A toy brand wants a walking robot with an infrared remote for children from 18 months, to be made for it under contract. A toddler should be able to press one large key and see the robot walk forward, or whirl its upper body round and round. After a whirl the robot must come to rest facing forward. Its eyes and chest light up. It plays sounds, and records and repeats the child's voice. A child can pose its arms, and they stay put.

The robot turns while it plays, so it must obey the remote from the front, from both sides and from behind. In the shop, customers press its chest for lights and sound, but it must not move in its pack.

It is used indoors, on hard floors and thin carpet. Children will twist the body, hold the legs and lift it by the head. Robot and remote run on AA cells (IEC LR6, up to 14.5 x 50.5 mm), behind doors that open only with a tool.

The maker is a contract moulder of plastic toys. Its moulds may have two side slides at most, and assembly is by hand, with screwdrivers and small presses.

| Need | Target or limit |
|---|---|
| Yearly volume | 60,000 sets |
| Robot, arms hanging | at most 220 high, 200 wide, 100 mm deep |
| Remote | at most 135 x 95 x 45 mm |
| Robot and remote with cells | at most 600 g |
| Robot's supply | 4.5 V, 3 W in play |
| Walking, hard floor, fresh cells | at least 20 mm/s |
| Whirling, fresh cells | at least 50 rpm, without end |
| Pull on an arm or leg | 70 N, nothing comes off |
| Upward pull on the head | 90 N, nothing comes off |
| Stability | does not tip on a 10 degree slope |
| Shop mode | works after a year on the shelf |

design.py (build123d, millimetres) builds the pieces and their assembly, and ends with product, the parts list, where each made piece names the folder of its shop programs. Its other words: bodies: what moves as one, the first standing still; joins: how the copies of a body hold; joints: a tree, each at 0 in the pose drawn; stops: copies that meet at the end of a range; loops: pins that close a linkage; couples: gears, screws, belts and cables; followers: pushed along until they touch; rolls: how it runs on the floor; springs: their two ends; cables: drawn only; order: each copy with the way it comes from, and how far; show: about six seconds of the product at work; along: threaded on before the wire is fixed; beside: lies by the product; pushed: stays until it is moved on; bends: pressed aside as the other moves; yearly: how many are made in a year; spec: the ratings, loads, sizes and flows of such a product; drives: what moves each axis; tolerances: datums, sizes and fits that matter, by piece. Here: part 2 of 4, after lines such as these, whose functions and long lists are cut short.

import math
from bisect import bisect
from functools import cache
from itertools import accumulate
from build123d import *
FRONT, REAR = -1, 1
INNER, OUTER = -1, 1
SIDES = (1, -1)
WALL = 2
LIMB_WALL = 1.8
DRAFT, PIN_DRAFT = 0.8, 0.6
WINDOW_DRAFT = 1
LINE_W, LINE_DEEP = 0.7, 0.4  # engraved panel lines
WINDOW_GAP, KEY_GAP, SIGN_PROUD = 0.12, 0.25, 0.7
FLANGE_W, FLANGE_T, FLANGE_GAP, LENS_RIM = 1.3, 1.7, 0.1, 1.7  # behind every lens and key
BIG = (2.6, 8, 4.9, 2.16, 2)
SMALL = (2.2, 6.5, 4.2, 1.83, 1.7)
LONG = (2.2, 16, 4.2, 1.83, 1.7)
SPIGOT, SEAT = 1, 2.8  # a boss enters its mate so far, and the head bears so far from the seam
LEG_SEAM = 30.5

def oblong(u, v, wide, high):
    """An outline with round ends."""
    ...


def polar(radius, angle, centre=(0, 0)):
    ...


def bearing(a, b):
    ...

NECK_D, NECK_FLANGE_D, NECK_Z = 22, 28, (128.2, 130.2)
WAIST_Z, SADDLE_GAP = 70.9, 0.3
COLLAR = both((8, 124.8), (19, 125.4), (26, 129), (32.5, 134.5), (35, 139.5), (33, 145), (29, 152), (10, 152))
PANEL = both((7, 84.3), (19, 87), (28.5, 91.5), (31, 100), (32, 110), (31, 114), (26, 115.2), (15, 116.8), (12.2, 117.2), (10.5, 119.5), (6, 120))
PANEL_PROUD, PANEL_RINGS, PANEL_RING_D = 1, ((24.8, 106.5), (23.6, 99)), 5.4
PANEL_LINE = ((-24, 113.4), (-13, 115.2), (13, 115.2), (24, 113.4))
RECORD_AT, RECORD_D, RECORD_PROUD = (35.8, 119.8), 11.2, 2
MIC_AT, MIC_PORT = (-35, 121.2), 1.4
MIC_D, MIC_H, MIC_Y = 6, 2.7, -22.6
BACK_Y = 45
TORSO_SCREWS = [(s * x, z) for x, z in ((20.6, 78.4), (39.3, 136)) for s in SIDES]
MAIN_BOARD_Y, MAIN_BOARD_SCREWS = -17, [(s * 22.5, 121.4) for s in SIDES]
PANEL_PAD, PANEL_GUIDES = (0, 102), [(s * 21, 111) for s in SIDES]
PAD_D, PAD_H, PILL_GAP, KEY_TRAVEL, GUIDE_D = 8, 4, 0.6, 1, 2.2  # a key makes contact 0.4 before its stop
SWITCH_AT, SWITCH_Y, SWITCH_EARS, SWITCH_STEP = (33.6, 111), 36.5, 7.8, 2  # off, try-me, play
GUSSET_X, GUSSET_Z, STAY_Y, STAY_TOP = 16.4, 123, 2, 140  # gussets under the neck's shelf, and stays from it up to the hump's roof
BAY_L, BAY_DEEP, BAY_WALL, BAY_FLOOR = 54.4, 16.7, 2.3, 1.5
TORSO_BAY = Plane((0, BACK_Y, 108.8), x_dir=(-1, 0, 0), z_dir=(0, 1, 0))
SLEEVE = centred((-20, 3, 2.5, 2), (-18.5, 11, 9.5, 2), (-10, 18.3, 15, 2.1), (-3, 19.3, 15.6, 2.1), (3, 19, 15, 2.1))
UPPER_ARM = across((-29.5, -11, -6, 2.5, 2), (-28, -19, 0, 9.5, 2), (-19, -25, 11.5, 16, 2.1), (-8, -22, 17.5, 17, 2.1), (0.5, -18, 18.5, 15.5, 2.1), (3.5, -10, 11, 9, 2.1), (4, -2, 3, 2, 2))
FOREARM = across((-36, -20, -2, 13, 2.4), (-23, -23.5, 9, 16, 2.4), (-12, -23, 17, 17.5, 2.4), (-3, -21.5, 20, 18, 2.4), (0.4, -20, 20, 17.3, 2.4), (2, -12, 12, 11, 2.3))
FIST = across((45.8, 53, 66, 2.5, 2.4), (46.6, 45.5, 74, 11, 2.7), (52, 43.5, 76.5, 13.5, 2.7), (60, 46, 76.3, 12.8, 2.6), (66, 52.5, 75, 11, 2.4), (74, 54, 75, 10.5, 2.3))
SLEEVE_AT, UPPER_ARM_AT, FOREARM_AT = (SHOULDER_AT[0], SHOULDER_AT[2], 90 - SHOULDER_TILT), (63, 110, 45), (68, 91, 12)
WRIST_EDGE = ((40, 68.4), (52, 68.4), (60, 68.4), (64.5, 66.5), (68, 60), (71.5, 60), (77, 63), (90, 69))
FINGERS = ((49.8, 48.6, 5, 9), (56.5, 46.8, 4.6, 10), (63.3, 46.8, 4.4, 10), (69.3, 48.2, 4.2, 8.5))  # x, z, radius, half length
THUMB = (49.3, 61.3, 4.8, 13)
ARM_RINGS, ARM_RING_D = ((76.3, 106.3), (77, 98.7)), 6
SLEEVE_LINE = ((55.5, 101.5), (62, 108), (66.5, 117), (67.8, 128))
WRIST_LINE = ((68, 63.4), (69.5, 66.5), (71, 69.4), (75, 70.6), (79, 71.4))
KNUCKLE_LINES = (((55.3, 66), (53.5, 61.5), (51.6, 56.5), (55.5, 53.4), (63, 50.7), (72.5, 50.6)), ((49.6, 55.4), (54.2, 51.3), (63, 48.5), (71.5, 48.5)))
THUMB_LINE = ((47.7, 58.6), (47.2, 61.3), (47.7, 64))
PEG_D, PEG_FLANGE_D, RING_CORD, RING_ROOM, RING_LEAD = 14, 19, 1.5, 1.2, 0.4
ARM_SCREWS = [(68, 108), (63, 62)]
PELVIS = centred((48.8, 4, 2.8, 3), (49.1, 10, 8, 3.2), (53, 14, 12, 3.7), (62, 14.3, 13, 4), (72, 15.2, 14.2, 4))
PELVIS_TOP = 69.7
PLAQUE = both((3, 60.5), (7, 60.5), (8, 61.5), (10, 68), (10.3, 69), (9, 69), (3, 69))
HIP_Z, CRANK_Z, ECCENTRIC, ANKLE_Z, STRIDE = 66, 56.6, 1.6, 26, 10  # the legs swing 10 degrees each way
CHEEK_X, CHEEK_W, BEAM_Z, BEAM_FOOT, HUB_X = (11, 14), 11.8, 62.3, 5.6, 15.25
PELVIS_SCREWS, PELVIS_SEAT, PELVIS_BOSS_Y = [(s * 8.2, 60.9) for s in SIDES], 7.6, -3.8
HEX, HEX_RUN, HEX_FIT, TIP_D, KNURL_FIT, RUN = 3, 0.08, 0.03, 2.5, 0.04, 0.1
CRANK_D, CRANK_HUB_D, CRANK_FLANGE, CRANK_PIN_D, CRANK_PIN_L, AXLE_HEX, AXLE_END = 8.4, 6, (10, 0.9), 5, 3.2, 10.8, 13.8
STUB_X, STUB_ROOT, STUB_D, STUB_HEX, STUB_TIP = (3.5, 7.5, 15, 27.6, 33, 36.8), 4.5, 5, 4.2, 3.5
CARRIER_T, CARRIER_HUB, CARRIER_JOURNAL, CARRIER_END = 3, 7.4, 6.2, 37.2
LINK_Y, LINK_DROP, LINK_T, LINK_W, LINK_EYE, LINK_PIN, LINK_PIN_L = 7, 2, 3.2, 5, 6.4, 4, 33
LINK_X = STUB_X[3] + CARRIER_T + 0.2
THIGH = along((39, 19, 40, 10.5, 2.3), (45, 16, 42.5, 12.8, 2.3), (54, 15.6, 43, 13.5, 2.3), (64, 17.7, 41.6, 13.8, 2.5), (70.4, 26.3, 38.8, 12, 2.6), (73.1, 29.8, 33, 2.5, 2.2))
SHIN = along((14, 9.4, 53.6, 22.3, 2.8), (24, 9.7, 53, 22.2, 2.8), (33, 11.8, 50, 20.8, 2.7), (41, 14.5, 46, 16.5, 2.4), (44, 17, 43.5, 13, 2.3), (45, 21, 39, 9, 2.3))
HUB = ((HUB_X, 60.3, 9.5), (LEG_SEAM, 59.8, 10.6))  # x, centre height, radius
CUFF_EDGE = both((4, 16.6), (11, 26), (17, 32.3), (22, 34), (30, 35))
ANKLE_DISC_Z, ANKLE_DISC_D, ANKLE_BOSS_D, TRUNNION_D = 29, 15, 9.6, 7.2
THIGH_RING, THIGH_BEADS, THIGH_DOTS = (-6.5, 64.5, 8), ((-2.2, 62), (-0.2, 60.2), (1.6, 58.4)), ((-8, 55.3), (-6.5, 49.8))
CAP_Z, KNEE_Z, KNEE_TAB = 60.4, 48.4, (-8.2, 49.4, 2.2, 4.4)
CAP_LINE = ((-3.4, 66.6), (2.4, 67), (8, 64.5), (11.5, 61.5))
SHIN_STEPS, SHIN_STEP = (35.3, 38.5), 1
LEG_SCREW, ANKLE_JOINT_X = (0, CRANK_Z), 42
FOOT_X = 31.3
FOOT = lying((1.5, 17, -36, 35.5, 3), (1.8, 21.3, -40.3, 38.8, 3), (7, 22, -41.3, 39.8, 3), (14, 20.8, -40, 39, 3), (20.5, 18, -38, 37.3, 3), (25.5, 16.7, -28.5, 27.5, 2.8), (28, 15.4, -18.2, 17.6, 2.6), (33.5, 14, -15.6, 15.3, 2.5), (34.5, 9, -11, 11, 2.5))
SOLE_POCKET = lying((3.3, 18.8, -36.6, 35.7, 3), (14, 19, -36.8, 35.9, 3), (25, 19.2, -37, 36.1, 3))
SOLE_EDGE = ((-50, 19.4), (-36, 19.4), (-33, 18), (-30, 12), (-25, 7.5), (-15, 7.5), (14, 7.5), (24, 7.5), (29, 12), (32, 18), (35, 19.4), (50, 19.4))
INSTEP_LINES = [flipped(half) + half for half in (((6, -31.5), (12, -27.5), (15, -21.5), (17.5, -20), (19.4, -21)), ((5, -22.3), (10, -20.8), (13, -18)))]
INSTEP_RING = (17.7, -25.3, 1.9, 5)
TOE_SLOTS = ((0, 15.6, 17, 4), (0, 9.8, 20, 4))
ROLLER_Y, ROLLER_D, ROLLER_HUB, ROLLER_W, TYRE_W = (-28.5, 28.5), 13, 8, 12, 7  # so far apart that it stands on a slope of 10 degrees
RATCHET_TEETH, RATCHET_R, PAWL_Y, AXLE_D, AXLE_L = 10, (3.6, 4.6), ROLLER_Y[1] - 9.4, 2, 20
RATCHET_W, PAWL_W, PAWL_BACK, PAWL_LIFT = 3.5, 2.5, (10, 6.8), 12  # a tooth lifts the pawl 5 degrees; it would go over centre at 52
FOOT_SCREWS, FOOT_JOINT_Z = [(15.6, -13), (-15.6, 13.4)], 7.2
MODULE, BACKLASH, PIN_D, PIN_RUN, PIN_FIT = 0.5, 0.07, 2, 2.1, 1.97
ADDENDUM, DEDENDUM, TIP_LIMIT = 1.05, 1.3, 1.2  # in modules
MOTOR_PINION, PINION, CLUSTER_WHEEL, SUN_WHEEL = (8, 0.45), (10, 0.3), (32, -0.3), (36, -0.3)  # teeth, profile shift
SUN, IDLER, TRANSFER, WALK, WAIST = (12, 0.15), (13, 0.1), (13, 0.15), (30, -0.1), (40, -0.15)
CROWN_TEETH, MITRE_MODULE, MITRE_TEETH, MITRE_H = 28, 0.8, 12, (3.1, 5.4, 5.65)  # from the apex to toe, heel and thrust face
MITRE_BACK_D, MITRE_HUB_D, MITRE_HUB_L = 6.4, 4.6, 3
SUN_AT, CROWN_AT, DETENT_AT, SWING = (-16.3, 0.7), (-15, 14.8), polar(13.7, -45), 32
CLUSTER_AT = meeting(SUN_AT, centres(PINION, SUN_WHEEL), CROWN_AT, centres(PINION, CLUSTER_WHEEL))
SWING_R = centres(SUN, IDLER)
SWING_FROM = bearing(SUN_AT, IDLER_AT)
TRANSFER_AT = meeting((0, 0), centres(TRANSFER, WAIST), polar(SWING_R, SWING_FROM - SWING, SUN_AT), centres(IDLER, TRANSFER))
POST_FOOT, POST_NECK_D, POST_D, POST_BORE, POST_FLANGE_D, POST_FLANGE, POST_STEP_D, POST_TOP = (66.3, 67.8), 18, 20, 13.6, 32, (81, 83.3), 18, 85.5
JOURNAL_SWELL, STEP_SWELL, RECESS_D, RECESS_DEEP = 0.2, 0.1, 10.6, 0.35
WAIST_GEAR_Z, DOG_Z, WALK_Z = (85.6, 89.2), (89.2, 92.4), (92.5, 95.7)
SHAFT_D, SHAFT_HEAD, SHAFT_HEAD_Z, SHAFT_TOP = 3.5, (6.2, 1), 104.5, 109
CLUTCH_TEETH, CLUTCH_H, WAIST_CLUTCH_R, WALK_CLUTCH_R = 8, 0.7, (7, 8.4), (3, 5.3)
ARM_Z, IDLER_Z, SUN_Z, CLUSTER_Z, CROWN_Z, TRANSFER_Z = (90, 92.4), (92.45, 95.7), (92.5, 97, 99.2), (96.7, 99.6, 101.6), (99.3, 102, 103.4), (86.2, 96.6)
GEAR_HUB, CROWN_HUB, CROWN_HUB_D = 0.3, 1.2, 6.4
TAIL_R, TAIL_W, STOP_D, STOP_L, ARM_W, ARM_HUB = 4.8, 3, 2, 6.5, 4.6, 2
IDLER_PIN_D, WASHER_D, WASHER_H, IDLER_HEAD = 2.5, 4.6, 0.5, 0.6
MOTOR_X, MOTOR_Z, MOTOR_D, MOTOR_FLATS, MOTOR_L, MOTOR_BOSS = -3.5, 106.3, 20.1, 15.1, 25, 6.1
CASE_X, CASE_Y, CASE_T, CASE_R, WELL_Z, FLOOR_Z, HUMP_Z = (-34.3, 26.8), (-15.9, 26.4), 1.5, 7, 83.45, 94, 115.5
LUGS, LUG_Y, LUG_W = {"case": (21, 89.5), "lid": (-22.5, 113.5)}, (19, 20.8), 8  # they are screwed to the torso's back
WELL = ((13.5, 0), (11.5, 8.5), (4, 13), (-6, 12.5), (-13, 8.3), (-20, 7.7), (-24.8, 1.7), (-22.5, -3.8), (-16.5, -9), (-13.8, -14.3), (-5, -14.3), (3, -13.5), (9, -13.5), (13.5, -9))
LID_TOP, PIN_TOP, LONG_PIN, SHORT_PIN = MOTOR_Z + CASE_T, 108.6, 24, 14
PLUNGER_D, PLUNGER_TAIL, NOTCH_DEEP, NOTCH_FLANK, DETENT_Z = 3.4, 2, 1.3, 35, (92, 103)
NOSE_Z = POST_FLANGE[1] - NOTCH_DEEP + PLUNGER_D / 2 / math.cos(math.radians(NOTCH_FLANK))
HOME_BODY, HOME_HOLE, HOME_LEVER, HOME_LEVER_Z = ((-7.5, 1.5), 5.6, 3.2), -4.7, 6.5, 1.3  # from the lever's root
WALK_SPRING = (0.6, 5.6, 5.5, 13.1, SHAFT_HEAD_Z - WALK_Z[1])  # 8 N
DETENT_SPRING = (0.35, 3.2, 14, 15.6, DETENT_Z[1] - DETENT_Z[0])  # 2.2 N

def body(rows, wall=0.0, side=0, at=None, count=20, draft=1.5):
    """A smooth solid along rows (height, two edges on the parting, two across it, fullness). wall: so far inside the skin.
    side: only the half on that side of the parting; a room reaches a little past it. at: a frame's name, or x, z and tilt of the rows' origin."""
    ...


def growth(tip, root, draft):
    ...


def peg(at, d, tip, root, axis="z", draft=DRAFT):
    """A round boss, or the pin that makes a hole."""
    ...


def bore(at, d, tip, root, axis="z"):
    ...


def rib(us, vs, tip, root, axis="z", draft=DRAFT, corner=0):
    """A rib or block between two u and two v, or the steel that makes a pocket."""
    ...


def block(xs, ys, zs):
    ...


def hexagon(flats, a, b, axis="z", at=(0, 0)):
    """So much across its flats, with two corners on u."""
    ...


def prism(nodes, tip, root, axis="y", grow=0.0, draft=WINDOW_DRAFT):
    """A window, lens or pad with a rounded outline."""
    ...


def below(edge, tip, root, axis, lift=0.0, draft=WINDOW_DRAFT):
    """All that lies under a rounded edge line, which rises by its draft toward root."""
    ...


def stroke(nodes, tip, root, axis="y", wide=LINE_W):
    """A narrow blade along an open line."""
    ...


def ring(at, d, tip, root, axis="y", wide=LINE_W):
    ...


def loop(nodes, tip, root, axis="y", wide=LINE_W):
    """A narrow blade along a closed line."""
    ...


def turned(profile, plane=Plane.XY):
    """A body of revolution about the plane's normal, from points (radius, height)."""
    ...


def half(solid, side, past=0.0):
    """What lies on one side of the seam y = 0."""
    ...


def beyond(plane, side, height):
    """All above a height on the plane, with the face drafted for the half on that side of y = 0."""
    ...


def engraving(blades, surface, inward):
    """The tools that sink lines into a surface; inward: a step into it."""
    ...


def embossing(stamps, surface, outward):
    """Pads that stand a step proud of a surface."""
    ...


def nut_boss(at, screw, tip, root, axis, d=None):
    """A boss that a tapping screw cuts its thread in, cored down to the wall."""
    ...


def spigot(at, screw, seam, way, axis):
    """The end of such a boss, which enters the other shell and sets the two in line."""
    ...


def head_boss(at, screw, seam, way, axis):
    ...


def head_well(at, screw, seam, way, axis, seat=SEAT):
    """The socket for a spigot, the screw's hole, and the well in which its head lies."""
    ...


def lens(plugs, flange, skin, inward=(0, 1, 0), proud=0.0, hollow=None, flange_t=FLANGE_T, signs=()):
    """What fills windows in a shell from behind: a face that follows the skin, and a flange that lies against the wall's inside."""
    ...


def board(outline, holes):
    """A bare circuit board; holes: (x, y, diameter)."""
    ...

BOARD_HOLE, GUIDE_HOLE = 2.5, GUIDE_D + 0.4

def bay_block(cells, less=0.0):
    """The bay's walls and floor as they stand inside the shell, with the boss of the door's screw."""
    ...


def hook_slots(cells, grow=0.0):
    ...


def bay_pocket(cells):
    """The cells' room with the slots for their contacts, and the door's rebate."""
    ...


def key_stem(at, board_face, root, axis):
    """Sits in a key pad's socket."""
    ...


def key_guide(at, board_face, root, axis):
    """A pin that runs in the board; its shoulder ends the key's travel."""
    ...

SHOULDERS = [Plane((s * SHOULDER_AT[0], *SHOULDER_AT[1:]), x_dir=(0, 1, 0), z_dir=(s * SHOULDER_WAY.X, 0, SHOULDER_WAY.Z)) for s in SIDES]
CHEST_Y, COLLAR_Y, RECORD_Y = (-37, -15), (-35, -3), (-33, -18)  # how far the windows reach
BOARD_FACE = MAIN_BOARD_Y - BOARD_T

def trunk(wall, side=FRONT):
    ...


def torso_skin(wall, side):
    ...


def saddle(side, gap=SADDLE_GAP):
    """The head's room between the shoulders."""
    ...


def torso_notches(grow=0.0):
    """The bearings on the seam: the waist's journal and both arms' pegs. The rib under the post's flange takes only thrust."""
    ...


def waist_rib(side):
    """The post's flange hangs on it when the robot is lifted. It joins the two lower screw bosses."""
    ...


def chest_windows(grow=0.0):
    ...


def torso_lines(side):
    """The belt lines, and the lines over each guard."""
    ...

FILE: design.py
def make_torso_front():
    with BuildPart() as mic_pocket:
        add(peg(MIC_AT, MIC_D + 2.6, MIC_Y + 2.4, -34, "y"))
        add([bore(MIC_AT, MIC_D + 0.1, MIC_Y, -15, "y"), peg(MIC_AT, MIC_D - 2, -34, -15, "y")], mode=Mode.SUBTRACT)
    with BuildPart() as room:
        add(torso_skin(WALL, FRONT))
        add([nut_boss(at, BIG, 1, -30, "y") for at in TORSO_SCREWS] + [nut_boss(at, SMALL, BOARD_FACE, -36, "y") for at in MAIN_BOARD_SCREWS], mode=Mode.SUBTRACT)
        add([mic_pocket.part, waist_rib(FRONT)], mode=Mode.SUBTRACT)
        add([rib((s * 44.3, s * 45.8), (126, 143), 1, -24, "y") for s in SIDES], mode=Mode.SUBTRACT)  # webs between chest and guards
    with BuildPart() as shell:
        add(torso_skin(0, FRONT))
        add(torso_lines(FRONT), mode=Mode.SUBTRACT)
        add(room.part, mode=Mode.SUBTRACT)
        add(chest_windows() + torso_notches() + [bore(MIC_AT, MIC_PORT, -36, -24, "y")], mode=Mode.SUBTRACT)
        add(saddle(FRONT), mode=Mode.SUBTRACT)
        add([spigot(at, BIG, 0, REAR, "y") for at in TORSO_SCREWS])
    return shell.part


def make_torso_rear():
    """With the cell bay, the switch's slot, the neck's shelf between its gussets and stays, and the gearbox's bosses."""
    floor, (x, z), r = BACK_Y - BAY_DEEP - BAY_FLOOR + 0.5, SWITCH_AT, NECK_D / 2 + 0.1
    with BuildPart() as shelf:
        add(rib((-19, 19), (NECK_Z[0] + 0.3, NECK_Z[1] - 0.3), -7, floor, "y", PIN_DRAFT))
        add([rib((s * (GUSSET_X - 0.6), s * (GUSSET_X + 0.6)), (GUSSET_Z, NECK_Z[0] + 0.5), -5, floor, "y", PIN_DRAFT) for s in SIDES])
        add([bore((0, 0), 2 * r, 120, 135), rib((-r + 0.02, r - 0.02), (NECK_Z[0] - 1, NECK_Z[1] + 1), 0, -9, "y", 2)], mode=Mode.SUBTRACT)
    with BuildPart() as room:
        add(torso_skin(WALL, REAR))
        add([head_boss(at, BIG, 0, REAR, "y") for at in TORSO_SCREWS] + [nut_boss((x, z + s * SWITCH_EARS), SMALL, SWITCH_Y, BACK_Y, "y") for s in SIDES], mode=Mode.SUBTRACT)
        add([TORSO_BAY * bay_block(3), waist_rib(REAR)], mode=Mode.SUBTRACT)
        add([rib((s * (GUSSET_X - 0.6), s * (GUSSET_X + 0.6)), (NECK_Z[1] - 0.5, STAY_TOP), STAY_Y, BACK_Y, "y", PIN_DRAFT) for s in SIDES], mode=Mode.SUBTRACT)  # the stays
    with BuildPart() as shell:
        add(torso_skin(0, REAR))
        add(room.part, mode=Mode.SUBTRACT)
        add(saddle(REAR), mode=Mode.SUBTRACT)
        add([shelf.part, *(nut_boss(at, SMALL, LUG_Y[1], floor, "y") for at in LUGS.values())])
        add([head_well(at, BIG, 0, REAR, "y") for at in TORSO_SCREWS] + torso_notches(), mode=Mode.SUBTRACT)
        add([TORSO_BAY * cut for cut in [bay_pocket(3), *hook_slots(3)]], mode=Mode.SUBTRACT)
        add(block((x - 1.8, x + 1.8), (BACK_Y - WALL - 0.5, BACK_Y + 1), (z - SWITCH_STEP - 2, z + SWITCH_STEP + 2)), mode=Mode.SUBTRACT)
    return shell.part


def make_collar():
    with BuildPart() as collar:
        add(lens([prism(COLLAR, *COLLAR_Y, grow=-WINDOW_GAP)], prism(COLLAR, COLLAR_Y[0], -6, grow=FLANGE_W - 0.3), trunk, hollow=prism(COLLAR, COLLAR_Y[0], -2, grow=-LENS_RIM), flange_t=2.2))
        add(saddle(FRONT), mode=Mode.SUBTRACT)
    return collar.part


def make_chest_panel():
    """The try-me key; lamps light it from behind."""
    outward = Pos(0, -PANEL_PROUD, 0)
    with BuildPart() as panel:
        add(lens([prism(PANEL, *CHEST_Y, grow=-KEY_GAP)], prism(PANEL, *CHEST_Y, grow=FLANGE_W - 0.4), trunk, proud=PANEL_PROUD, hollow=prism(PANEL, *CHEST_Y, grow=-LENS_RIM - 0.2)))
        blades = [ring((s * x, z), PANEL_RING_D, *CHEST_Y) for x, z in PANEL_RINGS for s in SIDES] + [stroke(PANEL_LINE, *CHEST_Y)]
        add(engraving(blades, trunk(0), (0, LINE_DEEP - PANEL_PROUD, 0)), mode=Mode.SUBTRACT)
        add(Compound([key_stem(PANEL_PAD, BOARD_FACE, -36, "y"), *(key_guide(at, BOARD_FACE, -36, "y") for at in PANEL_GUIDES)]) & (outward * trunk(1)))
    return panel.part


def make_record_button():
    (x, z), tip, back, d = RECORD_AT, RECORD_Y[0], BOARD_FACE - KEY_TRAVEL, RECORD_D - 2 * KEY_GAP
    outward = Pos(0, -RECORD_PROUD, 0)
    with BuildPart() as button:
        add(peg(RECORD_AT, d, tip, back, "y", WINDOW_DRAFT) & (outward * trunk(0)))
        add(embossing([prism(oblong(x, z, 4.6, 7.4), tip - 1, -24)], trunk(0), (0, -RECORD_PROUD - 0.7, 0)))
        add(peg((x - 0.9, z + 1), d + 0.9, tip, back, "y", WINDOW_DRAFT) & trunk(WALL + FLANGE_GAP))
        add((peg(RECORD_AT, PAD_D + 0.1, tip, back + 1, "y") - key_stem(RECORD_AT, BOARD_FACE, tip - 1, "y")) & (outward * trunk(WALL)), mode=Mode.SUBTRACT)
    return button.part


MAIN_BOARD_AT = Plane((0, MAIN_BOARD_Y, PANEL_PAD[1]), x_dir=(1, 0, 0), z_dir=(0, -1, 0))
MAIN_BOARD = ((-21, -13), (21, -13), (30, -5), (30, 10), (40.4, 12.5), (40.4, 22.8), (18, 22.8), (17, 19), (-17, 19), (-18, 22.8), (-27, 22.8), (-29, 13), (-34, 11), (-34, -2), (-30, -6))
MAIN_PLUGS = {"head": (-12.6, 15.5), "home": (-3.6, 15.5), "motor": (3.6, 15.5), "supply": (13.4, 15.5)}  # top-entry JST ZH and PH sockets on the open rear face
MIC_PLUG = (-30.4, 6.2)  # JST SH socket, plugged before the board goes in
MAIN_BOARD_HOLES = [(x, z - PANEL_PAD[1], d) for places, d in ((MAIN_BOARD_SCREWS, BOARD_HOLE), (PANEL_GUIDES, GUIDE_HOLE)) for x, z in places]


def make_main_board():
    """Controller, speech memory, amplifiers, motor bridge, chest lamps and both keys."""
    return board(MAIN_BOARD, MAIN_BOARD_HOLES)


# ---------------------------------------------------------------- arms


def digit(x, z, radius, length, wall, side):
    """Half of a curled finger or of the thumb."""
    r, h, past = radius - wall, length - wall, 0.2 * bool(wall)
    with BuildPart() as part:
        with BuildSketch(Plane.XZ):
            with BuildLine():
                Bezier((r, -past), (0.98 * r, 0.55 * h), (0.6 * r, 0.97 * h), (0.12 * r, h))
                Polyline((0.12 * r, h), (0, h), (0, -past), (r, -past))
            make_face()
        revolve(axis=Axis.Z)
    return Plane((x, 0, z), x_dir=(0.3, 0, 1), z_dir=(0, side, 0)) * part.part


def arm_peg(wall):
    """Turns in the guard's wall."""
    r, rim, neck = PEG_D / 2, PEG_FLANGE_D / 2, -WALL - RING_ROOM
    if wall:
        return SHOULDERS[0] * bore((0, 0), PEG_D - 2 * wall, neck - 4, 4)
    return turned([(0, neck - 2.2), (rim, neck - 1.6), (rim, neck - 0.15), (r, neck), (r, 0.03), (rim, 0.2), (rim, 1.5), (0, 1.5)], SHOULDERS[0])


def sleeve(wall, side):
    return body(SLEEVE, wall, side, SLEEVE_AT, 12)


def upper_arm(wall, side):
    return body(UPPER_ARM, wall, side, UPPER_ARM_AT, 16)


def forearm(wall, side):
    return body(FOREARM, wall, side, FOREARM_AT, 18)


def fist(wall, side):
    return body(FIST, wall, side, count=16)


def thumb(wall, side):
    return digit(*THUMB, wall, side)


@cache
def arm_skin(wall, side):
    past = 0.2 * bool(wall)
    with BuildPart() as skin:
        add([sleeve(wall, side), upper_arm(wall, side)])
        add(beyond(SHOULDERS[0].reverse(), side, -0.3 - wall), mode=Mode.SUBTRACT)
        add(forearm(wall, side) - below(WRIST_EDGE, -side, side * 25, "y", wall))
        add(fist(wall, side))
        add([half(arm_peg(wall), side, past), thumb(wall, side), *(digit(*finger, wall, side) for finger in FINGERS)])
    return skin.part


@cache
def arm_shell(side):
    inward, reach = (0, -side * LINE_DEEP, 0), (side * 22, side * 3)
    with BuildPart() as room:
        add(arm_skin(LIMB_WALL, side))
        add([nut_boss(at, BIG, 1, -25, "y") if side == FRONT else head_boss(at, BIG, 0, REAR, "y") for at in ARM_SCREWS], mode=Mode.SUBTRACT)
    with BuildPart() as shell:
        add(arm_skin(0, side))
        if side == FRONT:
            lines = ((sleeve, [stroke(SLEEVE_LINE, *reach)]), (upper_arm, [ring(at, ARM_RING_D, *reach) for at in ARM_RINGS]), (forearm, [stroke(WRIST_LINE, *reach)]), (fist, [stroke(line, *reach) for line in KNUCKLE_LINES]), (thumb, [stroke(THUMB_LINE, *reach)]))
            add([engraving(blades, surface(0, side), inward) for surface, blades in lines], mode=Mode.SUBTRACT)
        add(room.part, mode=Mode.SUBTRACT)
        if side == FRONT:
            add([spigot(at, BIG, 0, REAR, "y") for at in ARM_SCREWS])
        else:
            add([head_well(at, BIG, 0, REAR, "y") for at in ARM_SCREWS], mode=Mode.SUBTRACT)
    return shell.part


def mirrored(shape):
    with BuildPart() as part:
        add(shape)
        mirror(about=Plane.YZ, mode=Mode.REPLACE)
    return part.part


def make_left_arm_front():
    return arm_shell(FRONT)


def make_left_arm_rear():
    return arm_shell(REAR)


def make_right_arm_front():
    return mirrored(arm_shell(FRONT))


def make_right_arm_rear():
    return mirrored(arm_shell(REAR))


# ---------------------------------------------------------------- pelvis


def hips(wall, side):
    return body(PELVIS, wall, side, count=14)


def pelvis_skin(wall, side):
    return hips(wall, side) - beyond(Plane.XY, side, PELVIS_TOP - wall)


def cheek(grow, tip, root, top, draft=PIN_DRAFT):
    """The outline of the waist post's cheeks, which carry hips and cranks."""
    r = CHEEK_W / 2 + grow
    return peg((0, CRANK_Z), 2 * r, tip, root, "x", draft) + rib((-r, r), (CRANK_Z + growth(tip, root, draft), top), tip, root, "x", draft)


def pelvis_notches(grow=0.0):
    """On the seam: the post's neck, beam and cheeks, on which the screws draw both shells."""
    r, inner = CHEEK_W / 2 + 0.1 + grow, CHEEK_X[0] - 0.3 - grow
    sides = [cheek(0.1 + grow, s * 18, s * inner, PELVIS_TOP, 0) for s in SIDES]
    return [bore((0, 0), POST_NECK_D + 0.1 + 2 * grow, PELVIS_TOP - 2.5, PELVIS_TOP + 1), block((-18, 18), (-r, r), (HIP_Z, PELVIS_TOP + 1)), *sides]


def pelvis_shell(side):
    with BuildPart() as room:
        add(pelvis_skin(LIMB_WALL, side))
        add([nut_boss(at, LONG, PELVIS_BOSS_Y, -15, "y", 4.4) if side == FRONT else peg(at, 6.4, PELVIS_SEAT - 1.4, 15, "y") for at in PELVIS_SCREWS], mode=Mode.SUBTRACT)
    with BuildPart() as shell:
        add(pelvis_skin(0, side))
        if side == FRONT:
            add(embossing([prism(PLAQUE, -17, -8)], hips(0, side), (0, -0.9, 0)))
        add(room.part, mode=Mode.SUBTRACT)
        add(pelvis_notches(), mode=Mode.SUBTRACT)
        if side == REAR:
            add([bore(at, LONG[0] + 0.3, 0, 15, "y") + peg(at, LONG[2] + 0.3, PELVIS_SEAT, 15, "y") for at in PELVIS_SCREWS], mode=Mode.SUBTRACT)
    return shell.part


def make_pelvis_front():
    return pelvis_shell(FRONT)


def make_pelvis_rear():
    return pelvis_shell(REAR)


# ---------------------------------------------------------------- legs

ANKLE, HIP = (0, ANKLE_Z), (0, HIP_Z)
LINK_Z = (ANKLE_Z - LINK_DROP, HIP_Z - LINK_DROP)


def thigh(wall, side):
    return body(THIGH, wall, side, "leg", 16)


def shin(wall, side):
    return body(SHIN, wall, side, "leg", 14)


@cache
def leg_skin(wall, side):
    with BuildPart() as skin:
        add([shin(wall, side), thigh(wall, side)])
        if side == INNER:
            for (x, z, r), step in zip(HUB, (wall, 0.2 * bool(wall))):
                with BuildSketch(Plane.YZ.offset(x + step)):
                    with Locations((0, z)):
                        Circle(r - wall)
            loft()
    return skin.part


def cuff(side, lift=0.0):
    """The shin's lower edge, which clears the instep and the heel."""
    return below(CUFF_EDGE[len(CUFF_EDGE) // 2 :] + CUFF_EDGE[: len(CUFF_EDGE) // 2], LEG_SEAM - side, LEG_SEAM + side * 28, "x", lift, 2)


def ankle_well(grow=0.0):
    r, seat = SMALL[2] / 2 + 0.15 + grow, ANKLE_JOINT_X - SEAT + grow
    return peg(ANKLE, 2 * r, seat, 5, "x", PIN_DRAFT)


def crank_slot(grow=0.0):
    """The crank's pin runs in it, and the leg's screw is driven through it."""
    r, reach = CRANK_PIN_D / 2 + 0.08 + grow, ECCENTRIC + 0.15
    return rib((-r, r), (CRANK_Z - reach - r, CRANK_Z + reach + r), HUB_X + CRANK_PIN_L + 0.1 + grow, HUB_X - 1, "x", PIN_DRAFT, r - 0.1)


def groove(rows, side, z, spread, ways=(FRONT,), wide=LINE_W):
    """A level line on a leg's front or back. It is deepest on the seam, and runs out where its floor, a wider body, leaves the skin."""
    floor = body(tuple((h, y0 + LINE_DEEP, y1 - LINE_DEEP, spread * x0, spread * x1, n) for h, y0, y1, x0, x1, n in rows), 0, side, "leg", 16)
    return Compound([block((LEG_SEAM, LEG_SEAM + side * 10), (way * 5, way * 25), (z - wide / 2, z + wide / 2)) for way in ways]) - floor


@cache
def leg_inner():
    carrier_x, skin = STUB_X[3] - 0.2, thigh(0, INNER)
    with BuildPart() as room:
        add([leg_skin(LIMB_WALL, INNER), peg(HIP, CARRIER_HUB + 0.5, carrier_x, LEG_SEAM + 0.2, "x")])
        add([head_boss(LEG_SCREW, SMALL, LEG_SEAM, INNER, "x"), peg(HIP, STUB_D + 3.2, carrier_x, HUB_X, "x"), peg(LEG_SCREW, 12, HUB_X + CRANK_PIN_L + 1.6, HUB_X, "x")], mode=Mode.SUBTRACT)
        add(rib((-1, 1), (CRANK_Z, HIP_Z), carrier_x - 0.5, HUB_X, "x"), mode=Mode.SUBTRACT)  # ties the two bosses together
    with BuildPart() as shell:
        add(leg_skin(0, INNER))
        add(peg(ANKLE, ANKLE_BOSS_D, 8.9, 12.5, "x", 12))
        add(engraving([loop(oblong(*KNEE_TAB), 10, 28, "x", 0.6)], skin, (LINE_DEEP, 0, 0)), mode=Mode.SUBTRACT)
        add([groove(THIGH, INNER, KNEE_Z, 1.1), groove(THIGH, INNER, CAP_Z, 1.1, SIDES)], mode=Mode.SUBTRACT)
        add([room.part, cuff(INNER)], mode=Mode.SUBTRACT)
        add(peg(ANKLE, TRUNNION_D - 0.55, ANKLE_JOINT_X, 10.5, "x", PIN_DRAFT))  # the ankle's pivot
        add([crank_slot(), head_well(LEG_SCREW, SMALL, LEG_SEAM, INNER, "x"), peg(HIP, STUB_D + RUN, HUB_X - 1, LEG_SEAM, "x", PIN_DRAFT)], mode=Mode.SUBTRACT)
        add([ankle_well(), bore(ANKLE, SMALL[0] + 0.3, 30, ANKLE_JOINT_X + 1, "x"), bore(ANKLE, 1.85 * SMALL[0] + 0.2, ANKLE_JOINT_X - SPIGOT - 0.1, ANKLE_JOINT_X + 1, "x")], mode=Mode.SUBTRACT)
    return shell.part


@cache
def leg_outer():
    (y, z, d), reach, clear, skin = THIGH_RING, (50, 33), LINK_X + LINK_T + 0.4, thigh(0, OUTER)
    knee = LINK_Y + LINK_W / 2 + 0.6
    with BuildPart() as room:
        add([leg_skin(LIMB_WALL, OUTER), rib((-knee, knee), (THIGH[0][0], KNEE_Z), clear, LEG_SEAM - 0.2, "x")])  # with room for the links at the knee
        add([nut_boss(LEG_SCREW, SMALL, LEG_SEAM - 1, 50, "x"), nut_boss(ANKLE, SMALL, ANKLE_JOINT_X, 56, "x", TRUNNION_D - 0.1)], mode=Mode.SUBTRACT)
        add([peg(HIP, CARRIER_JOURNAL + 3.2, clear, 45, "x"), rib((-15, 15), (LINK_Z[1] - 0.6, LINK_Z[1] + 0.6), clear + 0.1, 45, "x")], mode=Mode.SUBTRACT)  # the rib keeps the links on their pegs
        add(peg(HIP, CARRIER_JOURNAL + RUN, CARRIER_END + 0.1, LEG_SEAM, "x", PIN_DRAFT))  # the hip's outer bearing
    with BuildPart() as shell:
        add(leg_skin(0, OUTER))
        add([groove(THIGH, OUTER, CAP_Z, 1.15, SIDES), *(groove(SHIN, OUTER, level, 2, wide=SHIN_STEP) for level in SHIN_STEPS)], mode=Mode.SUBTRACT)
        add(engraving([stroke(CAP_LINE, *reach, "x"), *(ring(at, 3.6, *reach, "x", 0.6) for at in THIGH_DOTS)], skin, (-LINE_DEEP, 0, 0)), mode=Mode.SUBTRACT)
        add(embossing([bore((0, ANKLE_DISC_Z), ANKLE_DISC_D, 58, 45, "x")], shin(0, OUTER), (1.5, 0, 0)))
        add(embossing([ring((y, z), d - 2, *reach, "x", 2) + [bore(at, 3.2, *reach, "x") for at in THIGH_BEADS]], skin, (1.4, 0, 0)))
        add([room.part, cuff(OUTER)], mode=Mode.SUBTRACT)
        add([spigot(LEG_SCREW, SMALL, LEG_SEAM, INNER, "x"), spigot(ANKLE, SMALL, ANKLE_JOINT_X, INNER, "x")])
    return shell.part


def make_left_leg_inner():
    return leg_inner()


def make_left_leg_outer():
    return leg_outer()


def make_right_leg_inner():
    return mirrored(leg_inner())


def make_right_leg_outer():
    return mirrored(leg_outer())


def make_link_carrier():
    """Shut in the thigh, and pressed onto the hip stub up to its shoulder. It holds the leg on, is its outer journal, and carries both links."""
    shoulder, hex_end = STUB_X[3:5]
    with BuildPart() as carrier:
        with BuildSketch(Plane.XY.offset(shoulder)):
            Circle(CARRIER_HUB / 2)
            with Locations((0, -LINK_DROP)):
                SlotCenterToCenter(2 * LINK_Y, LINK_EYE - 1)
        extrude(amount=CARRIER_T)
        add([peg((0, 0), CARRIER_HUB - 0.1, LINK_X + LINK_T + 0.2, shoulder + 1, draft=PIN_DRAFT), bore((0, 0), CARRIER_JOURNAL, LINK_X, CARRIER_END)])
        add([bore((s * LINK_Y, -LINK_DROP), LINK_PIN, shoulder + 1, LINK_X + LINK_T + 0.2) for s in SIDES])
        add([hexagon(STUB_HEX - HEX_FIT, shoulder - 1, hex_end + 0.2), bore((0, 0), STUB_TIP - KNURL_FIT, shoulder, CARRIER_END + 1)], mode=Mode.SUBTRACT)
        add([peg((s * LINK_Y, -LINK_DROP), LINK_PIN - 2.4, LINK_X + 1.5, shoulder - 1) for s in SIDES], mode=Mode.SUBTRACT)
    return carrier.part


def make_link():
    """Two of them make a parallelogram that keeps the sole level. They have less play than the ankle, so the body stands on both."""
    with BuildPart() as link:
        with BuildSketch():
            Rectangle(LINK_W, HIP_Z - ANKLE_Z)
            with GridLocations(1, HIP_Z - ANKLE_Z, 1, 2):
                Circle(LINK_EYE / 2)
                Circle((LINK_PIN + RUN) / 2, mode=Mode.SUBTRACT)
        extrude(amount=LINK_T)
    return link.part


# ---------------------------------------------------------------- feet, on the floor under the ankle

AXLE_Z = ROLLER_D / 2
CRADLES = ((ROLLER_Y[0] - 3, ROLLER_Y[0] + 3), (PAWL_Y - 3.6, ROLLER_Y[1] + 2.8))


def shoe(wall=0.0):
    return body(FOOT, wall, count=22, draft=0)


def sole_side(lift=0.0):
    return below(SOLE_EDGE, -30, 30, "x", lift, 0)


def ankle_pins(side, grow=0.0):
    """The holes for the leg's pivot and for the links' pins, from one side to the middle."""
    pins = [bore((s * LINK_Y, LINK_Z[0]), LINK_PIN - KNURL_FIT + 2 * grow, side * 7, side * 25, "x") for s in SIDES]
    return [bore(ANKLE, TRUNNION_D + 0.2 + 2 * grow, side * 12, side * 25, "x"), *pins]


def pawl_stop():
    """Ends the pawl's lift, so that it falls back on its ratchet however the robot has lain."""
    y, z = polar(math.hypot(*PAWL_BACK), bearing((0, 0), PAWL_BACK) + PAWL_LIFT, (PAWL_Y, AXLE_Z))
    return peg(((PAWL_W - ROLLER_W) / 2, y), PAWL_W + 0.1, z, 30)


def make_foot():
    (x, y, wide, long), slot = INSTEP_RING, LINK_X + LINK_T + 0.3 - FOOT_X
    with BuildPart() as foot:
        add(shoe())
        add(engraving([stroke(line, 30, 12, "z") for line in INSTEP_LINES], shoe(), (0, 0, -LINE_DEEP)), mode=Mode.SUBTRACT)
        add(engraving([loop(oblong(s * x, y, wide, long), 30, 12, "z", 0.5) for s in SIDES], shoe(), (0, 0, -2 * LINE_DEEP)), mode=Mode.SUBTRACT)
        add(shoe(LIMB_WALL), mode=Mode.SUBTRACT)
        add(sole_side(), mode=Mode.SUBTRACT)
        ribs = [rib((s * 8.4, s * 9.6), ys, AXLE_Z + AXLE_D / 2 + 0.05, 36, draft=PIN_DRAFT) for s in SIDES for ys in CRADLES]  # they bear on the axles
        add(Compound([*ribs, pawl_stop(), *(nut_boss(at, SMALL, FOOT_JOINT_Z, 30, "z", 4.4) for at in FOOT_SCREWS)]) & shoe(LIMB_WALL / 2))
        add([spigot(at, SMALL, FOOT_JOINT_Z, -1, "z") for at in FOOT_SCREWS])
        add([*ankle_pins(1), *ankle_pins(-1), *(block((-slot, slot), (s * (LINK_Y - 4.7), s * (LINK_Y + 4.7)), (29, 37)) for s in SIDES)], mode=Mode.SUBTRACT)
    return foot.part

def make_sole():
    """With the toe and heel caps."""
    x, floor = ROLLER_W / 2 + 0.2, SOLE_POCKET[0][0]
    with BuildPart() as pocket:
        add(body(SOLE_POCKET, count=3, draft=0))
        add([rib((s * (x + 0.3), s * (x + 1.9)), ys, FOOT_JOINT_Z, floor - 1) for s in SIDES for ys in CRADLES], mode=Mode.SUBTRACT)
        add([peg(at, SMALL[2] + 2.9, FOOT_JOINT_Z, floor - 1) for at in FOOT_SCREWS], mode=Mode.SUBTRACT)
    with BuildPart() as sole:
        add(shoe() & sole_side())
        add(engraving([loop(oblong(*slot), -45, -35) for slot in TOE_SLOTS], shoe(), (0, LINE_DEEP, 0)), mode=Mode.SUBTRACT)
        add(pocket.part, mode=Mode.SUBTRACT)
        add([rib((-x, x), (y - 6.2, y + 6.2), 0, 9) for y in ROLLER_Y] + [head_well(at, SMALL, FOOT_JOINT_Z, -1, "z") for at in FOOT_SCREWS], mode=Mode.SUBTRACT)
        with BuildSketch(Plane.YZ):
            with Locations(*[(y, AXLE_Z + 1) for y in (*ROLLER_Y, PAWL_Y)]):
                SlotCenterToCenter(2, AXLE_D + 0.15, rotation=90)
        extrude(amount=x + 2.4, both=True, mode=Mode.SUBTRACT)
    return sole.part


def make_roller():
    """Its ratchet, under the pawl, lets the foot roll forward only."""
    with BuildPart() as roller:
        with BuildSketch(Plane.XY.offset(-ROLLER_W / 2)):
            Polygon(*[polar(r, 95 + 360 * k / RATCHET_TEETH + turn) for k in range(RATCHET_TEETH) for r, turn in ((RATCHET_R[0], 0), (RATCHET_R[1], 0), (RATCHET_R[1], 4))], align=None)
        extrude(amount=RATCHET_W)
        add(peg((0, 0), ROLLER_HUB - 0.08, ROLLER_W / 2, RATCHET_W - ROLLER_W / 2, draft=PIN_DRAFT))
        Cylinder(PIN_FIT / 2, ROLLER_W, mode=Mode.SUBTRACT)
    return roller.part


def make_tyre():
    with BuildPart() as tyre:
        Cylinder(ROLLER_D / 2, TYRE_W)
        fillet(tyre.edges().filter_by(GeomType.CIRCLE), 1)
        Cylinder(ROLLER_HUB / 2 - 0.15, TYRE_W, mode=Mode.SUBTRACT)
    return tyre.part


def make_pawl():
    """Lies on the ratchet by its own weight, and hooks a tooth when the foot is pushed back."""
    reach = ROLLER_Y[1] - PAWL_Y
    hook = [(reach, 5.2), (reach, RATCHET_R[0] + 0.2), (reach + 0.7, RATCHET_R[0] + 0.35), (reach + 1.7, 5.6), PAWL_BACK]
    with BuildPart() as pawl:
        with BuildSketch(Plane.XY.offset(-ROLLER_W / 2)):
            Polygon((1.7, -1), (3.6, 2), (6.4, 4.6), *hook, (6, 6.5), (2.5, 4), (-1, 1.7), align=None)
            Circle(2.1)
        extrude(amount=PAWL_W)
        add(peg((0, 0), 3.9, ROLLER_W / 2, -ROLLER_W / 2 + 1))
        Cylinder(PIN_FIT / 2, ROLLER_W, mode=Mode.SUBTRACT)
    return pawl.part


# ---------------------------------------------------------------- drive

PRESSURE = math.radians(20)


def half_tooth(r, teeth, shift, module):
    """Half the angle that an involute tooth fills at radius r."""
    pitch = module * teeth / 2
    angle = math.acos(min(1, pitch * math.cos(PRESSURE) / r))
    return math.degrees((module * (math.pi / 2 + 2 * shift * math.tan(PRESSURE)) - BACKLASH) / (2 * pitch) + math.tan(PRESSURE) - PRESSURE - math.tan(angle) + angle)


def toothed(teeth, flank, z):
    """The outline of a wheel; flank: radius and half angle at the root, and at three points from there to the tip."""
    edges = []
    for k in range(teeth):
        up, down, ahead = ([(*polar(r, 360 * i / teeth + s * a), z) for r, a in flank] for i, s in ((k, -1), (k, 1), (k + 1, -1)))
        edges += [Edge.make_line(up[0], up[1]), Edge.make_three_point_arc(*up[1:]), Edge.make_line(up[3], down[3])]
        edges += [Edge.make_three_point_arc(*down[:0:-1]), Edge.make_line(down[1], down[0]), Edge.make_line(down[0], ahead[0])]
    return Wire(edges)


def flank_radii(teeth, shift, module):
    pitch = module * teeth / 2
    root, tip = pitch + module * (shift - DEDENDUM), pitch + module * min(shift + ADDENDUM, TIP_LIMIT)
    low = max(pitch * math.cos(PRESSURE), root + 0.2 * module)
    return root, low, (low + tip) / 2, tip


def spur(gear, z0, z1):
    """Involute teeth of 20 degrees, the first one on +x."""
    flank = [(r, half_tooth(r, *gear, MODULE)) for r in flank_radii(*gear, MODULE)]
    return Solid.extrude(Face(toothed(gear[0], flank, z0)), (0, 0, z1 - z0))


def ridges(count, radii, z, high, top, foot):
    """Radial teeth on a face: so wide at the top and at the foot."""
    outline = Face(Wire.make_polygon([(radii[0], y, z + h) for y, h in ((-foot / 2, -0.2), (foot / 2, -0.2), (foot / 2, 0), (top / 2, high), (-top / 2, high), (-foot / 2, 0))]))
    return [Rot(0, 0, 360 * k / count) * Solid.extrude(outline, (radii[1] - radii[0], 0, 0)) for k in range(count)]


def clutch(radii, z, grow=0.0):
    """Face teeth with flanks of 60 degrees, which ride out of their grooves against the spring when a child holds the legs still or twists the torso."""
    return ridges(CLUTCH_TEETH, (radii[0] - grow, radii[1] + grow), z, CLUTCH_H + grow / 2, 0.9 + grow / 2, 1.7 + grow)


PINION_L = 4.8


def make_motor_pinion():
    with BuildPart() as pinion:
        add(spur(MOTOR_PINION, 0, PINION_L))
        add(bore((0, 0), PIN_FIT - 0.02, -1, PINION_L + 1), mode=Mode.SUBTRACT)
    return pinion.part


def make_crown_gear():
    low, disc, top = (z - CROWN_Z[0] for z in CROWN_Z)
    r, pitch_plane = MODULE * CROWN_TEETH / 2, MOTOR_Z - CROWN_Z[0] - MODULE * (MOTOR_PINION[0] / 2 + MOTOR_PINION[1])
    with BuildPart() as gear:
        add([spur(PINION, low, disc), bore((0, 0), 2 * r + 1.6, disc, top), bore((0, 0), CROWN_HUB_D, top, top + CROWN_HUB)])
        add(ridges(CROWN_TEETH, (r - 0.3, r + 0.7), top, pitch_plane + 0.42 - top, 0.3, 1.05))
        add(bore((0, 0), PIN_RUN, -1, 10), mode=Mode.SUBTRACT)
    return gear.part


def cluster(pinion, wheel, levels):
    low, step, top = (z - levels[0] for z in levels)
    with BuildPart() as gear:
        add([spur(pinion, low, step), spur(wheel, step, top), bore((0, 0), 3.9, top, top + GEAR_HUB)])
        add(bore((0, 0), PIN_RUN, -1, 10), mode=Mode.SUBTRACT)
    return gear.part


def make_cluster_gear():
    return cluster(PINION, CLUSTER_WHEEL, CLUSTER_Z)


def make_sun_gear():
    return cluster(SUN, SUN_WHEEL, SUN_Z)


def plain_gear(gear, levels, hole):
    with BuildPart() as part:
        add(spur(gear, 0, levels[1] - levels[0]))
        add(bore((0, 0), hole, -1, 12), mode=Mode.SUBTRACT)
    return part.part


def make_idler():
    return plain_gear(IDLER, IDLER_Z, IDLER_PIN_D + RUN)


def make_transfer_gear():
    return plain_gear(TRANSFER, TRANSFER_Z, PIN_RUN)


def make_swing_arm():
    """A wave washer brakes the idler on it, so the sun carries both round until the idler meets the walking gear or the transfer gear."""
    with BuildPart() as arm:
        with BuildSketch():
            Circle(ARM_W / 2 + 0.4)
            SlotCenterPoint((SWING_R / 2, 0), (SWING_R, 0), ARM_W)
            SlotCenterPoint((-TAIL_R / 2, 0), (-TAIL_R, 0), TAIL_W)
        extrude(amount=ARM_Z[1] - ARM_Z[0])
        add(peg((0, 0), ARM_W - 0.2, -ARM_HUB, 0.5))
        add([bore((0, 0), PIN_RUN, -3, 3), bore((SWING_R, 0), PIN_FIT, -1, 3)], mode=Mode.SUBTRACT)
    return arm.part


def make_walking_gear():
    with BuildPart() as gear:
        add(spur(WALK, 0, WALK_Z[1] - WALK_Z[0]))
        add([*clutch(WALK_CLUTCH_R, DOG_Z[1] - WALK_Z[0], 0.1), bore((0, 0), SHAFT_D + RUN, -1, 5)], mode=Mode.SUBTRACT)
    return gear.part


def make_clutch_dog():
    """Slides on the shaft's hexagon, so that one spring shuts the walking clutch above it and the waist's clutch below."""
    high = DOG_Z[1] - DOG_Z[0]
    with BuildPart() as dog:
        add([bore((0, 0), 2 * WALK_CLUTCH_R[1] + 0.5, high - 1.8, high), bore((0, 0), 6.4, 0, high)])
        add(clutch(WALK_CLUTCH_R, high))
        add(hexagon(HEX + HEX_RUN, -1, 5), mode=Mode.SUBTRACT)
    return dog.part


def make_waist_gear():
    """Stands still with the post, unless its clutch slips; its pilot centres it in the post's bore."""
    high, pilot = WAIST_GEAR_Z[1] - WAIST_GEAR_Z[0], POST_BORE - RUN
    with BuildPart() as gear:
        add([spur(WAIST, 0, high), bore((0, 0), pilot, -2.5, 0.5)])
        chamfer(gear.faces().sort_by(Axis.Z)[0].edges(), 0.3)
        add([*clutch(WAIST_CLUTCH_R, POST_TOP - WAIST_GEAR_Z[0], 0.1), peg((0, 0), pilot - 2.6, high - WALL, -3), bore((0, 0), SHAFT_D + 0.6, -1, 5)], mode=Mode.SUBTRACT)
    return gear.part


def between_cheeks(grow=0.0):
    x = CHEEK_X[0] - 0.15 + grow
    return rib((-x, x), (-20, 20), POST_FOOT[0] + grow, 40, draft=PIN_DRAFT)


def hip_sockets(side, grow=0.0):
    """For a hip stub, which is pressed in until it bottoms."""
    floor, step = STUB_X[:2]
    return [bore(HIP, STUB_ROOT - KNURL_FIT + 2 * grow, side * (floor - grow), side * HUB_X, "x"), hexagon(STUB_D - HEX_FIT + 2 * grow, side * (step - 0.2 - grow), side * 20, "x", HIP)]


def post_bore(grow=0.0):
    """It has its size where the waist gear's pilot ends."""
    foot = POST_FOOT[1] - grow
    return peg((0, 0), POST_BORE + 2 * (grow - growth(foot, POST_FLANGE[1], DRAFT)), foot, POST_TOP + 1)


def make_waist_post():
    """The frame of the lower body: its beam holds both hip stubs and the walking shaft's foot, its cheeks the cranks. The torso turns on its journal, between its collar and its flange."""
    (foot, key), (low, high), r, rim, neck = POST_FOOT, POST_FLANGE, POST_D / 2, POST_FLANGE_D / 2, POST_NECK_D / 2
    journal, step = (POST_D - JOURNAL_SWELL) / 2, (POST_STEP_D - STEP_SWELL) / 2
    profile = [(0, foot), (r + 0.5, foot), (r + 0.5, key - 0.15), (neck, key), (neck, PELVIS_TOP + 0.03), (12.5, PELVIS_TOP + 0.15), (12.5, WAIST_Z - 0.15), (journal, WAIST_Z - 0.02)]
    profile += [(journal, low - 0.1), (rim, low + 0.2), (rim, high), (step, high), (step, POST_TOP - 0.3), (step - 0.3, POST_TOP), (0, POST_TOP)]
    flank, ridge = CHEEK_W / 2 - 0.6, STUB_ROOT / 2 + 1.8
    with BuildPart() as post:
        add([cheek(0, s * CHEEK_X[1], 0, WAIST_Z - 0.4) for s in SIDES] + [peg(HIP, CRANK_D, s * (HUB_X - 0.15), s * CHEEK_X[0], "x") for s in SIDES])
        add(between_cheeks(), mode=Mode.SUBTRACT)
        add([turned(profile), *clutch(WAIST_CLUTCH_R, POST_TOP), peg((0, 0), MITRE_BACK_D + 0.8, BEAM_Z, foot + 0.5, draft=2)])
        with BuildSketch(Plane.YZ):  # the beam
            Polygon((-BEAM_FOOT / 2, BEAM_Z), (BEAM_FOOT / 2, BEAM_Z), (flank, foot + 0.1), (-flank, foot + 0.1), align=None)
        extrude(amount=CHEEK_X[0] + 0.5, both=True)
        add(post_bore() - rib((-9, 9), (-ridge, ridge), HIP_Z + ridge, foot, draft=3), mode=Mode.SUBTRACT)
        add([bore((0, 0), MITRE_HUB_D + 0.15, BEAM_Z - 1, low), bore((0, CRANK_Z), CRANK_D + 0.15, -20, 20, "x"), *hip_sockets(1), *hip_sockets(-1)], mode=Mode.SUBTRACT)
        add(peg((0, CRANK_Z), RECESS_D, RECESS_DEEP - CHEEK_X[1], -HUB_X, "x"), mode=Mode.SUBTRACT)  # the cranks' end play; the left cheek takes the mitre gears' thrust
        with BuildSketch(Plane.YZ.rotated((0, 0, bearing((0, 0), DETENT_AT))).offset(POST_STEP_D / 2 + 2)):  # the detent's notch
            apex = 0, high - NOTCH_DEEP
            Polygon(apex, polar(3, NOTCH_FLANK, apex), polar(3, 180 - NOTCH_FLANK, apex), align=None)
        extrude(amount=6, mode=Mode.SUBTRACT)
    return post.part


def mitre():
    """Straight bevel teeth that run to the apex at the origin, with the flanks of their back cone's spur gear."""
    toe, heel, thrust = MITRE_H
    cone, teeth = MITRE_MODULE * MITRE_TEETH / math.sqrt(2), MITRE_TEETH * math.sqrt(2)
    flank = []
    for r in flank_radii(teeth, 0, MITRE_MODULE):
        slope = math.tan(math.pi / 4 + math.atan(r / cone - 1))
        flank.append((slope, half_tooth(r, teeth, -0.1, MITRE_MODULE) * math.sqrt(2)))
    with BuildPart() as gear:
        add(Solid.make_loft([toothed(MITRE_TEETH, [(h * slope, a) for slope, a in flank], h) for h in (toe, heel)], ruled=True))
        add(bore((0, 0), MITRE_MODULE * (MITRE_TEETH + 1.2), 0, thrust), mode=Mode.INTERSECT)
        add(bore((0, 0), MITRE_BACK_D, heel, thrust))
    return gear.part


def make_mitre_gear():
    """Pressed onto the walking shaft up to its shoulder. Its hub is the shaft's lower journal, and the clutch spring draws its back against the post's beam."""
    end = MITRE_H[2] + MITRE_HUB_L
    with BuildPart() as gear:
        add([mitre(), bore((0, 0), MITRE_HUB_D, MITRE_H[1], end)])
        chamfer(gear.faces().sort_by(Axis.Z)[-1].edges(), 0.2)
        add(bore((0, 0), TIP_D - KNURL_FIT, 0, end + 1), mode=Mode.SUBTRACT)
    return gear.part


def make_crank_mitre_gear():
    """Sits on the crank axle's hexagon, with its back against a crank's hub."""
    with BuildPart() as gear:
        add(mitre())
        add(hexagon(HEX + HEX_RUN, 0, 8), mode=Mode.SUBTRACT)
    return gear.part


def make_crank():
    """A journal in the post's cheek, with the pin that swings a leg. The axle bottoms in it, and the hexagon sets the two pins opposite.
    Journal and pin lock a leg that is forced, so they are sized for 70 N at the ankle."""
    (flange_d, flange_t), face = CRANK_FLANGE, CHEEK_X[1] + 0.1
    end = face + flange_t + CRANK_PIN_L
    with BuildPart() as crank:
        add([peg((0, 0), CRANK_HUB_D - 0.1, MITRE_H[2], CHEEK_X[0], draft=PIN_DRAFT), bore((0, 0), flange_d, face, face + flange_t), bore((0, ECCENTRIC), CRANK_PIN_D, face, end)])
        add(turned([(0, CHEEK_X[0] - 0.2), (CRANK_D / 2 - 0.3, CHEEK_X[0] - 0.2), (CRANK_D / 2, CHEEK_X[0] + 0.1), (CRANK_D / 2, face), (0, face)]))
        chamfer(crank.faces().sort_by(Axis.Z)[-1].edges(), 0.3)
        add([hexagon(HEX - HEX_FIT, 0, AXLE_HEX + 0.2), bore((0, 0), TIP_D - KNURL_FIT, 0, AXLE_END), peg((0, ECCENTRIC), 1.8, face + flange_t, end + 1)], mode=Mode.SUBTRACT)
    return crank.part


SHAFT_POINT = 0.3  # knurls stand 0.1 above their seat and are drawn plain


def stepped(start, *steps):
    """The profile of a shaft that is pointed at both ends. Steps: diameter, and where it ends."""
    corners = [(d / 2, z) for (d, end), begin in zip(steps, [start, *(end for _, end in steps)]) for z in (begin, end)]
    (first, _), (last, top) = corners[0], corners[-1]
    return [(0, start), (first - SHAFT_POINT, start), (first, start + SHAFT_POINT), *corners[1:-1], (last, top - SHAFT_POINT), (last - SHAFT_POINT, top), (0, top)]


def over_corners(flats):
    return 2 * flats / math.sqrt(3)


# Hexagons: across flats, from, to
SHAFT_HEX = (HEX, CRANK_Z + MITRE_H[2] + MITRE_HUB_L, DOG_Z[1] + CLUTCH_H + 0.2)
AXLE_HEXAGON = (HEX, -AXLE_HEX, AXLE_HEX)
STUB_HEXAGONS = ((STUB_D, *STUB_X[1:3]), (STUB_HEX, *STUB_X[3:5]))
SHAFT_PROFILE = stepped(CRANK_Z + MITRE_H[0], (TIP_D, SHAFT_HEX[1]), (SHAFT_D, SHAFT_HEAD_Z), (SHAFT_HEAD[0], SHAFT_HEAD_Z + SHAFT_HEAD[1]), (SHAFT_D, SHAFT_TOP))
AXLE_PROFILE = stepped(-AXLE_END, (TIP_D, -AXLE_HEX), (SHAFT_D, AXLE_HEX), (TIP_D, AXLE_END))
STUB_PROFILE = stepped(STUB_X[0], *zip((STUB_ROOT, over_corners(STUB_D), STUB_D, over_corners(STUB_HEX), STUB_TIP), STUB_X[1:]))
IDLER_PIN_PROFILE = stepped(ARM_Z[0] + 0.1, (PIN_D, ARM_Z[1]), (IDLER_PIN_D, IDLER_Z[1] + WASHER_H), (WASHER_D, IDLER_Z[1] + WASHER_H + IDLER_HEAD))
NOSE = [polar(PLUNGER_D / 2, angle, (0, NOSE_Z)) for angle in (-90, -45, 0)]
PLUNGER_PROFILE = [(PLUNGER_D / 2, DETENT_Z[0]), (PLUNGER_TAIL / 2, DETENT_Z[0]), *stepped(0, (PLUNGER_TAIL, LID_TOP + HOME_LEVER_Z))[-3:]]


def rod(d, length):
    """The profile of a piece of wire that is pointed at both ends."""
    r, end = d / 2, length / 2
    return [(0, -end), (r - SHAFT_POINT, -end), (r, SHAFT_POINT - end), (r, end - SHAFT_POINT), (r - SHAFT_POINT, end), (0, end)]


def revolved(profile, *hexagons):
    with BuildPart() as part:
        with BuildSketch(Plane.XZ):
            Polygon(*profile, align=None)
        revolve(axis=Axis.Z)
        for flats, low, high in hexagons:
            add(bore((0, 0), 2 * flats, low, high), mode=Mode.SUBTRACT)
            add(hexagon(flats, low, high))
    return part.part


def make_walking_shaft():
    """From the tip up: knurl for the mitre gear, hexagon for the dog, journal for the walking gear, the clutch spring's seat, and a pilot that runs in the gearbox's lid."""
    return revolved(SHAFT_PROFILE, SHAFT_HEX)


def make_idler_pin():
    """Its knurled end is pressed into the swing arm up to the shoulder, which sets the wave washer."""
    return revolved(IDLER_PIN_PROFILE)


def make_crank_axle():
    """A hexagon for the mitre gear and both cranks, knurled at its tips."""
    return revolved(AXLE_PROFILE, AXLE_HEXAGON)


def make_hip_stub():
    """The leg's steel axle, sized for 70 N sideways at the foot."""
    return revolved(STUB_PROFILE, *STUB_HEXAGONS)


def make_detent_plunger():
    """Its nose drops into the post's notch when the torso faces forward, and its tail then lets the home switch open."""
    with BuildPart() as plunger:
        with BuildSketch(Plane.XZ):
            with BuildLine():
                ThreePointArc(*NOSE)
                Polyline(NOSE[-1], *PLUNGER_PROFILE, NOSE[0])
            make_face()
        revolve(axis=Axis.Z)
    return plunger.part


def make_foot_axle():
    """Knurled in the middle, for a roller or a pawl."""
    return revolved(rod(AXLE_D, AXLE_L))


def make_link_pin():
    """Knurled at the end that enters the foot last."""
    return revolved(rod(LINK_PIN, LINK_PIN_L))


def coil(spring):
    """The room that a spring takes as fitted"""
    wire, outside, _, _, fitted = spring
    return revolved([(outside / 2 - wire, 0), (outside / 2, 0), (outside / 2, fitted), (outside / 2 - wire, fitted)])


def make_walking_spring():
    return coil(WALK_SPRING)


def make_detent_spring():
    return coil(DETENT_SPRING)


MOTOR_AT = Plane((MOTOR_X, CROWN_AT[1], MOTOR_Z), x_dir=(0, 1, 0), z_dir=(-1, 0, 0))
STOP_TURN = math.degrees(math.asin((TAIL_W + STOP_D + 0.05) / 2 / TAIL_R))
# The ribs that stop the swing arm's tail run along its thrust into the case's wall
SWING_STOPS = [Location(polar(TAIL_R, tail + s * STOP_TURN, SUN_AT), tail + s * 90) for s, tail in zip(SIDES, (SWING_FROM + 180, SWING_FROM + 180 - SWING))]
# Each gear pin: place, length, and the faces between which its gears run
GEAR_PINS = [(SUN_AT, LONG_PIN, ARM_Z[0] - ARM_HUB, SUN_Z[2] + GEAR_HUB), (TRANSFER_AT, LONG_PIN, *TRANSFER_Z)]
GEAR_PINS += [(CLUSTER_AT, SHORT_PIN, CLUSTER_Z[0], CLUSTER_Z[2] + GEAR_HUB), (CROWN_AT, SHORT_PIN, CROWN_Z[0], CROWN_Z[2] + CROWN_HUB)]


def motor_room():
    return MOTOR_AT * (bore((0, 0), MOTOR_D + 0.1, -MOTOR_L, 0) & block((-20, 20), (-MOTOR_FLATS / 2 - 0.05, MOTOR_FLATS / 2 + 0.05), (-30, 5)))


def tray(less, tip, root, left=CASE_X[0], front=CASE_Y[0]):
    """The gearbox's rounded outline, which is widest on its seam."""
    g = less + growth(tip, MOTOR_Z, DRAFT)
    return rib((left + g, CASE_X[1] - g), (front + g, CASE_Y[1] - g), tip, root, corner=CASE_R - g)


def case_skin(wall):
    return tray(wall, FLOOR_Z + wall, MOTOR_Z + bool(wall)) + prism(WELL, WELL_Z + wall, FLOOR_Z + wall + 0.5, "z", CASE_T - wall, DRAFT)


def lug(name, root):
    """Forked, so that the gearbox lines up on the post before its screw is tightened."""
    (x, z), r = LUGS[name], SMALL[0] / 2 + 0.15
    tip = z + math.copysign(2.8, z - root)
    fork = bore((x, z), 2 * r, 0, 30, "y") + rib((x - r, x + r), (0, 30), z, 2 * tip - z, draft=2)
    return rib((x - LUG_W / 2, x + LUG_W / 2), (LUG_Y[0] + 0.03, LUG_Y[1] - 0.03), tip, root, draft=0.5) - fork
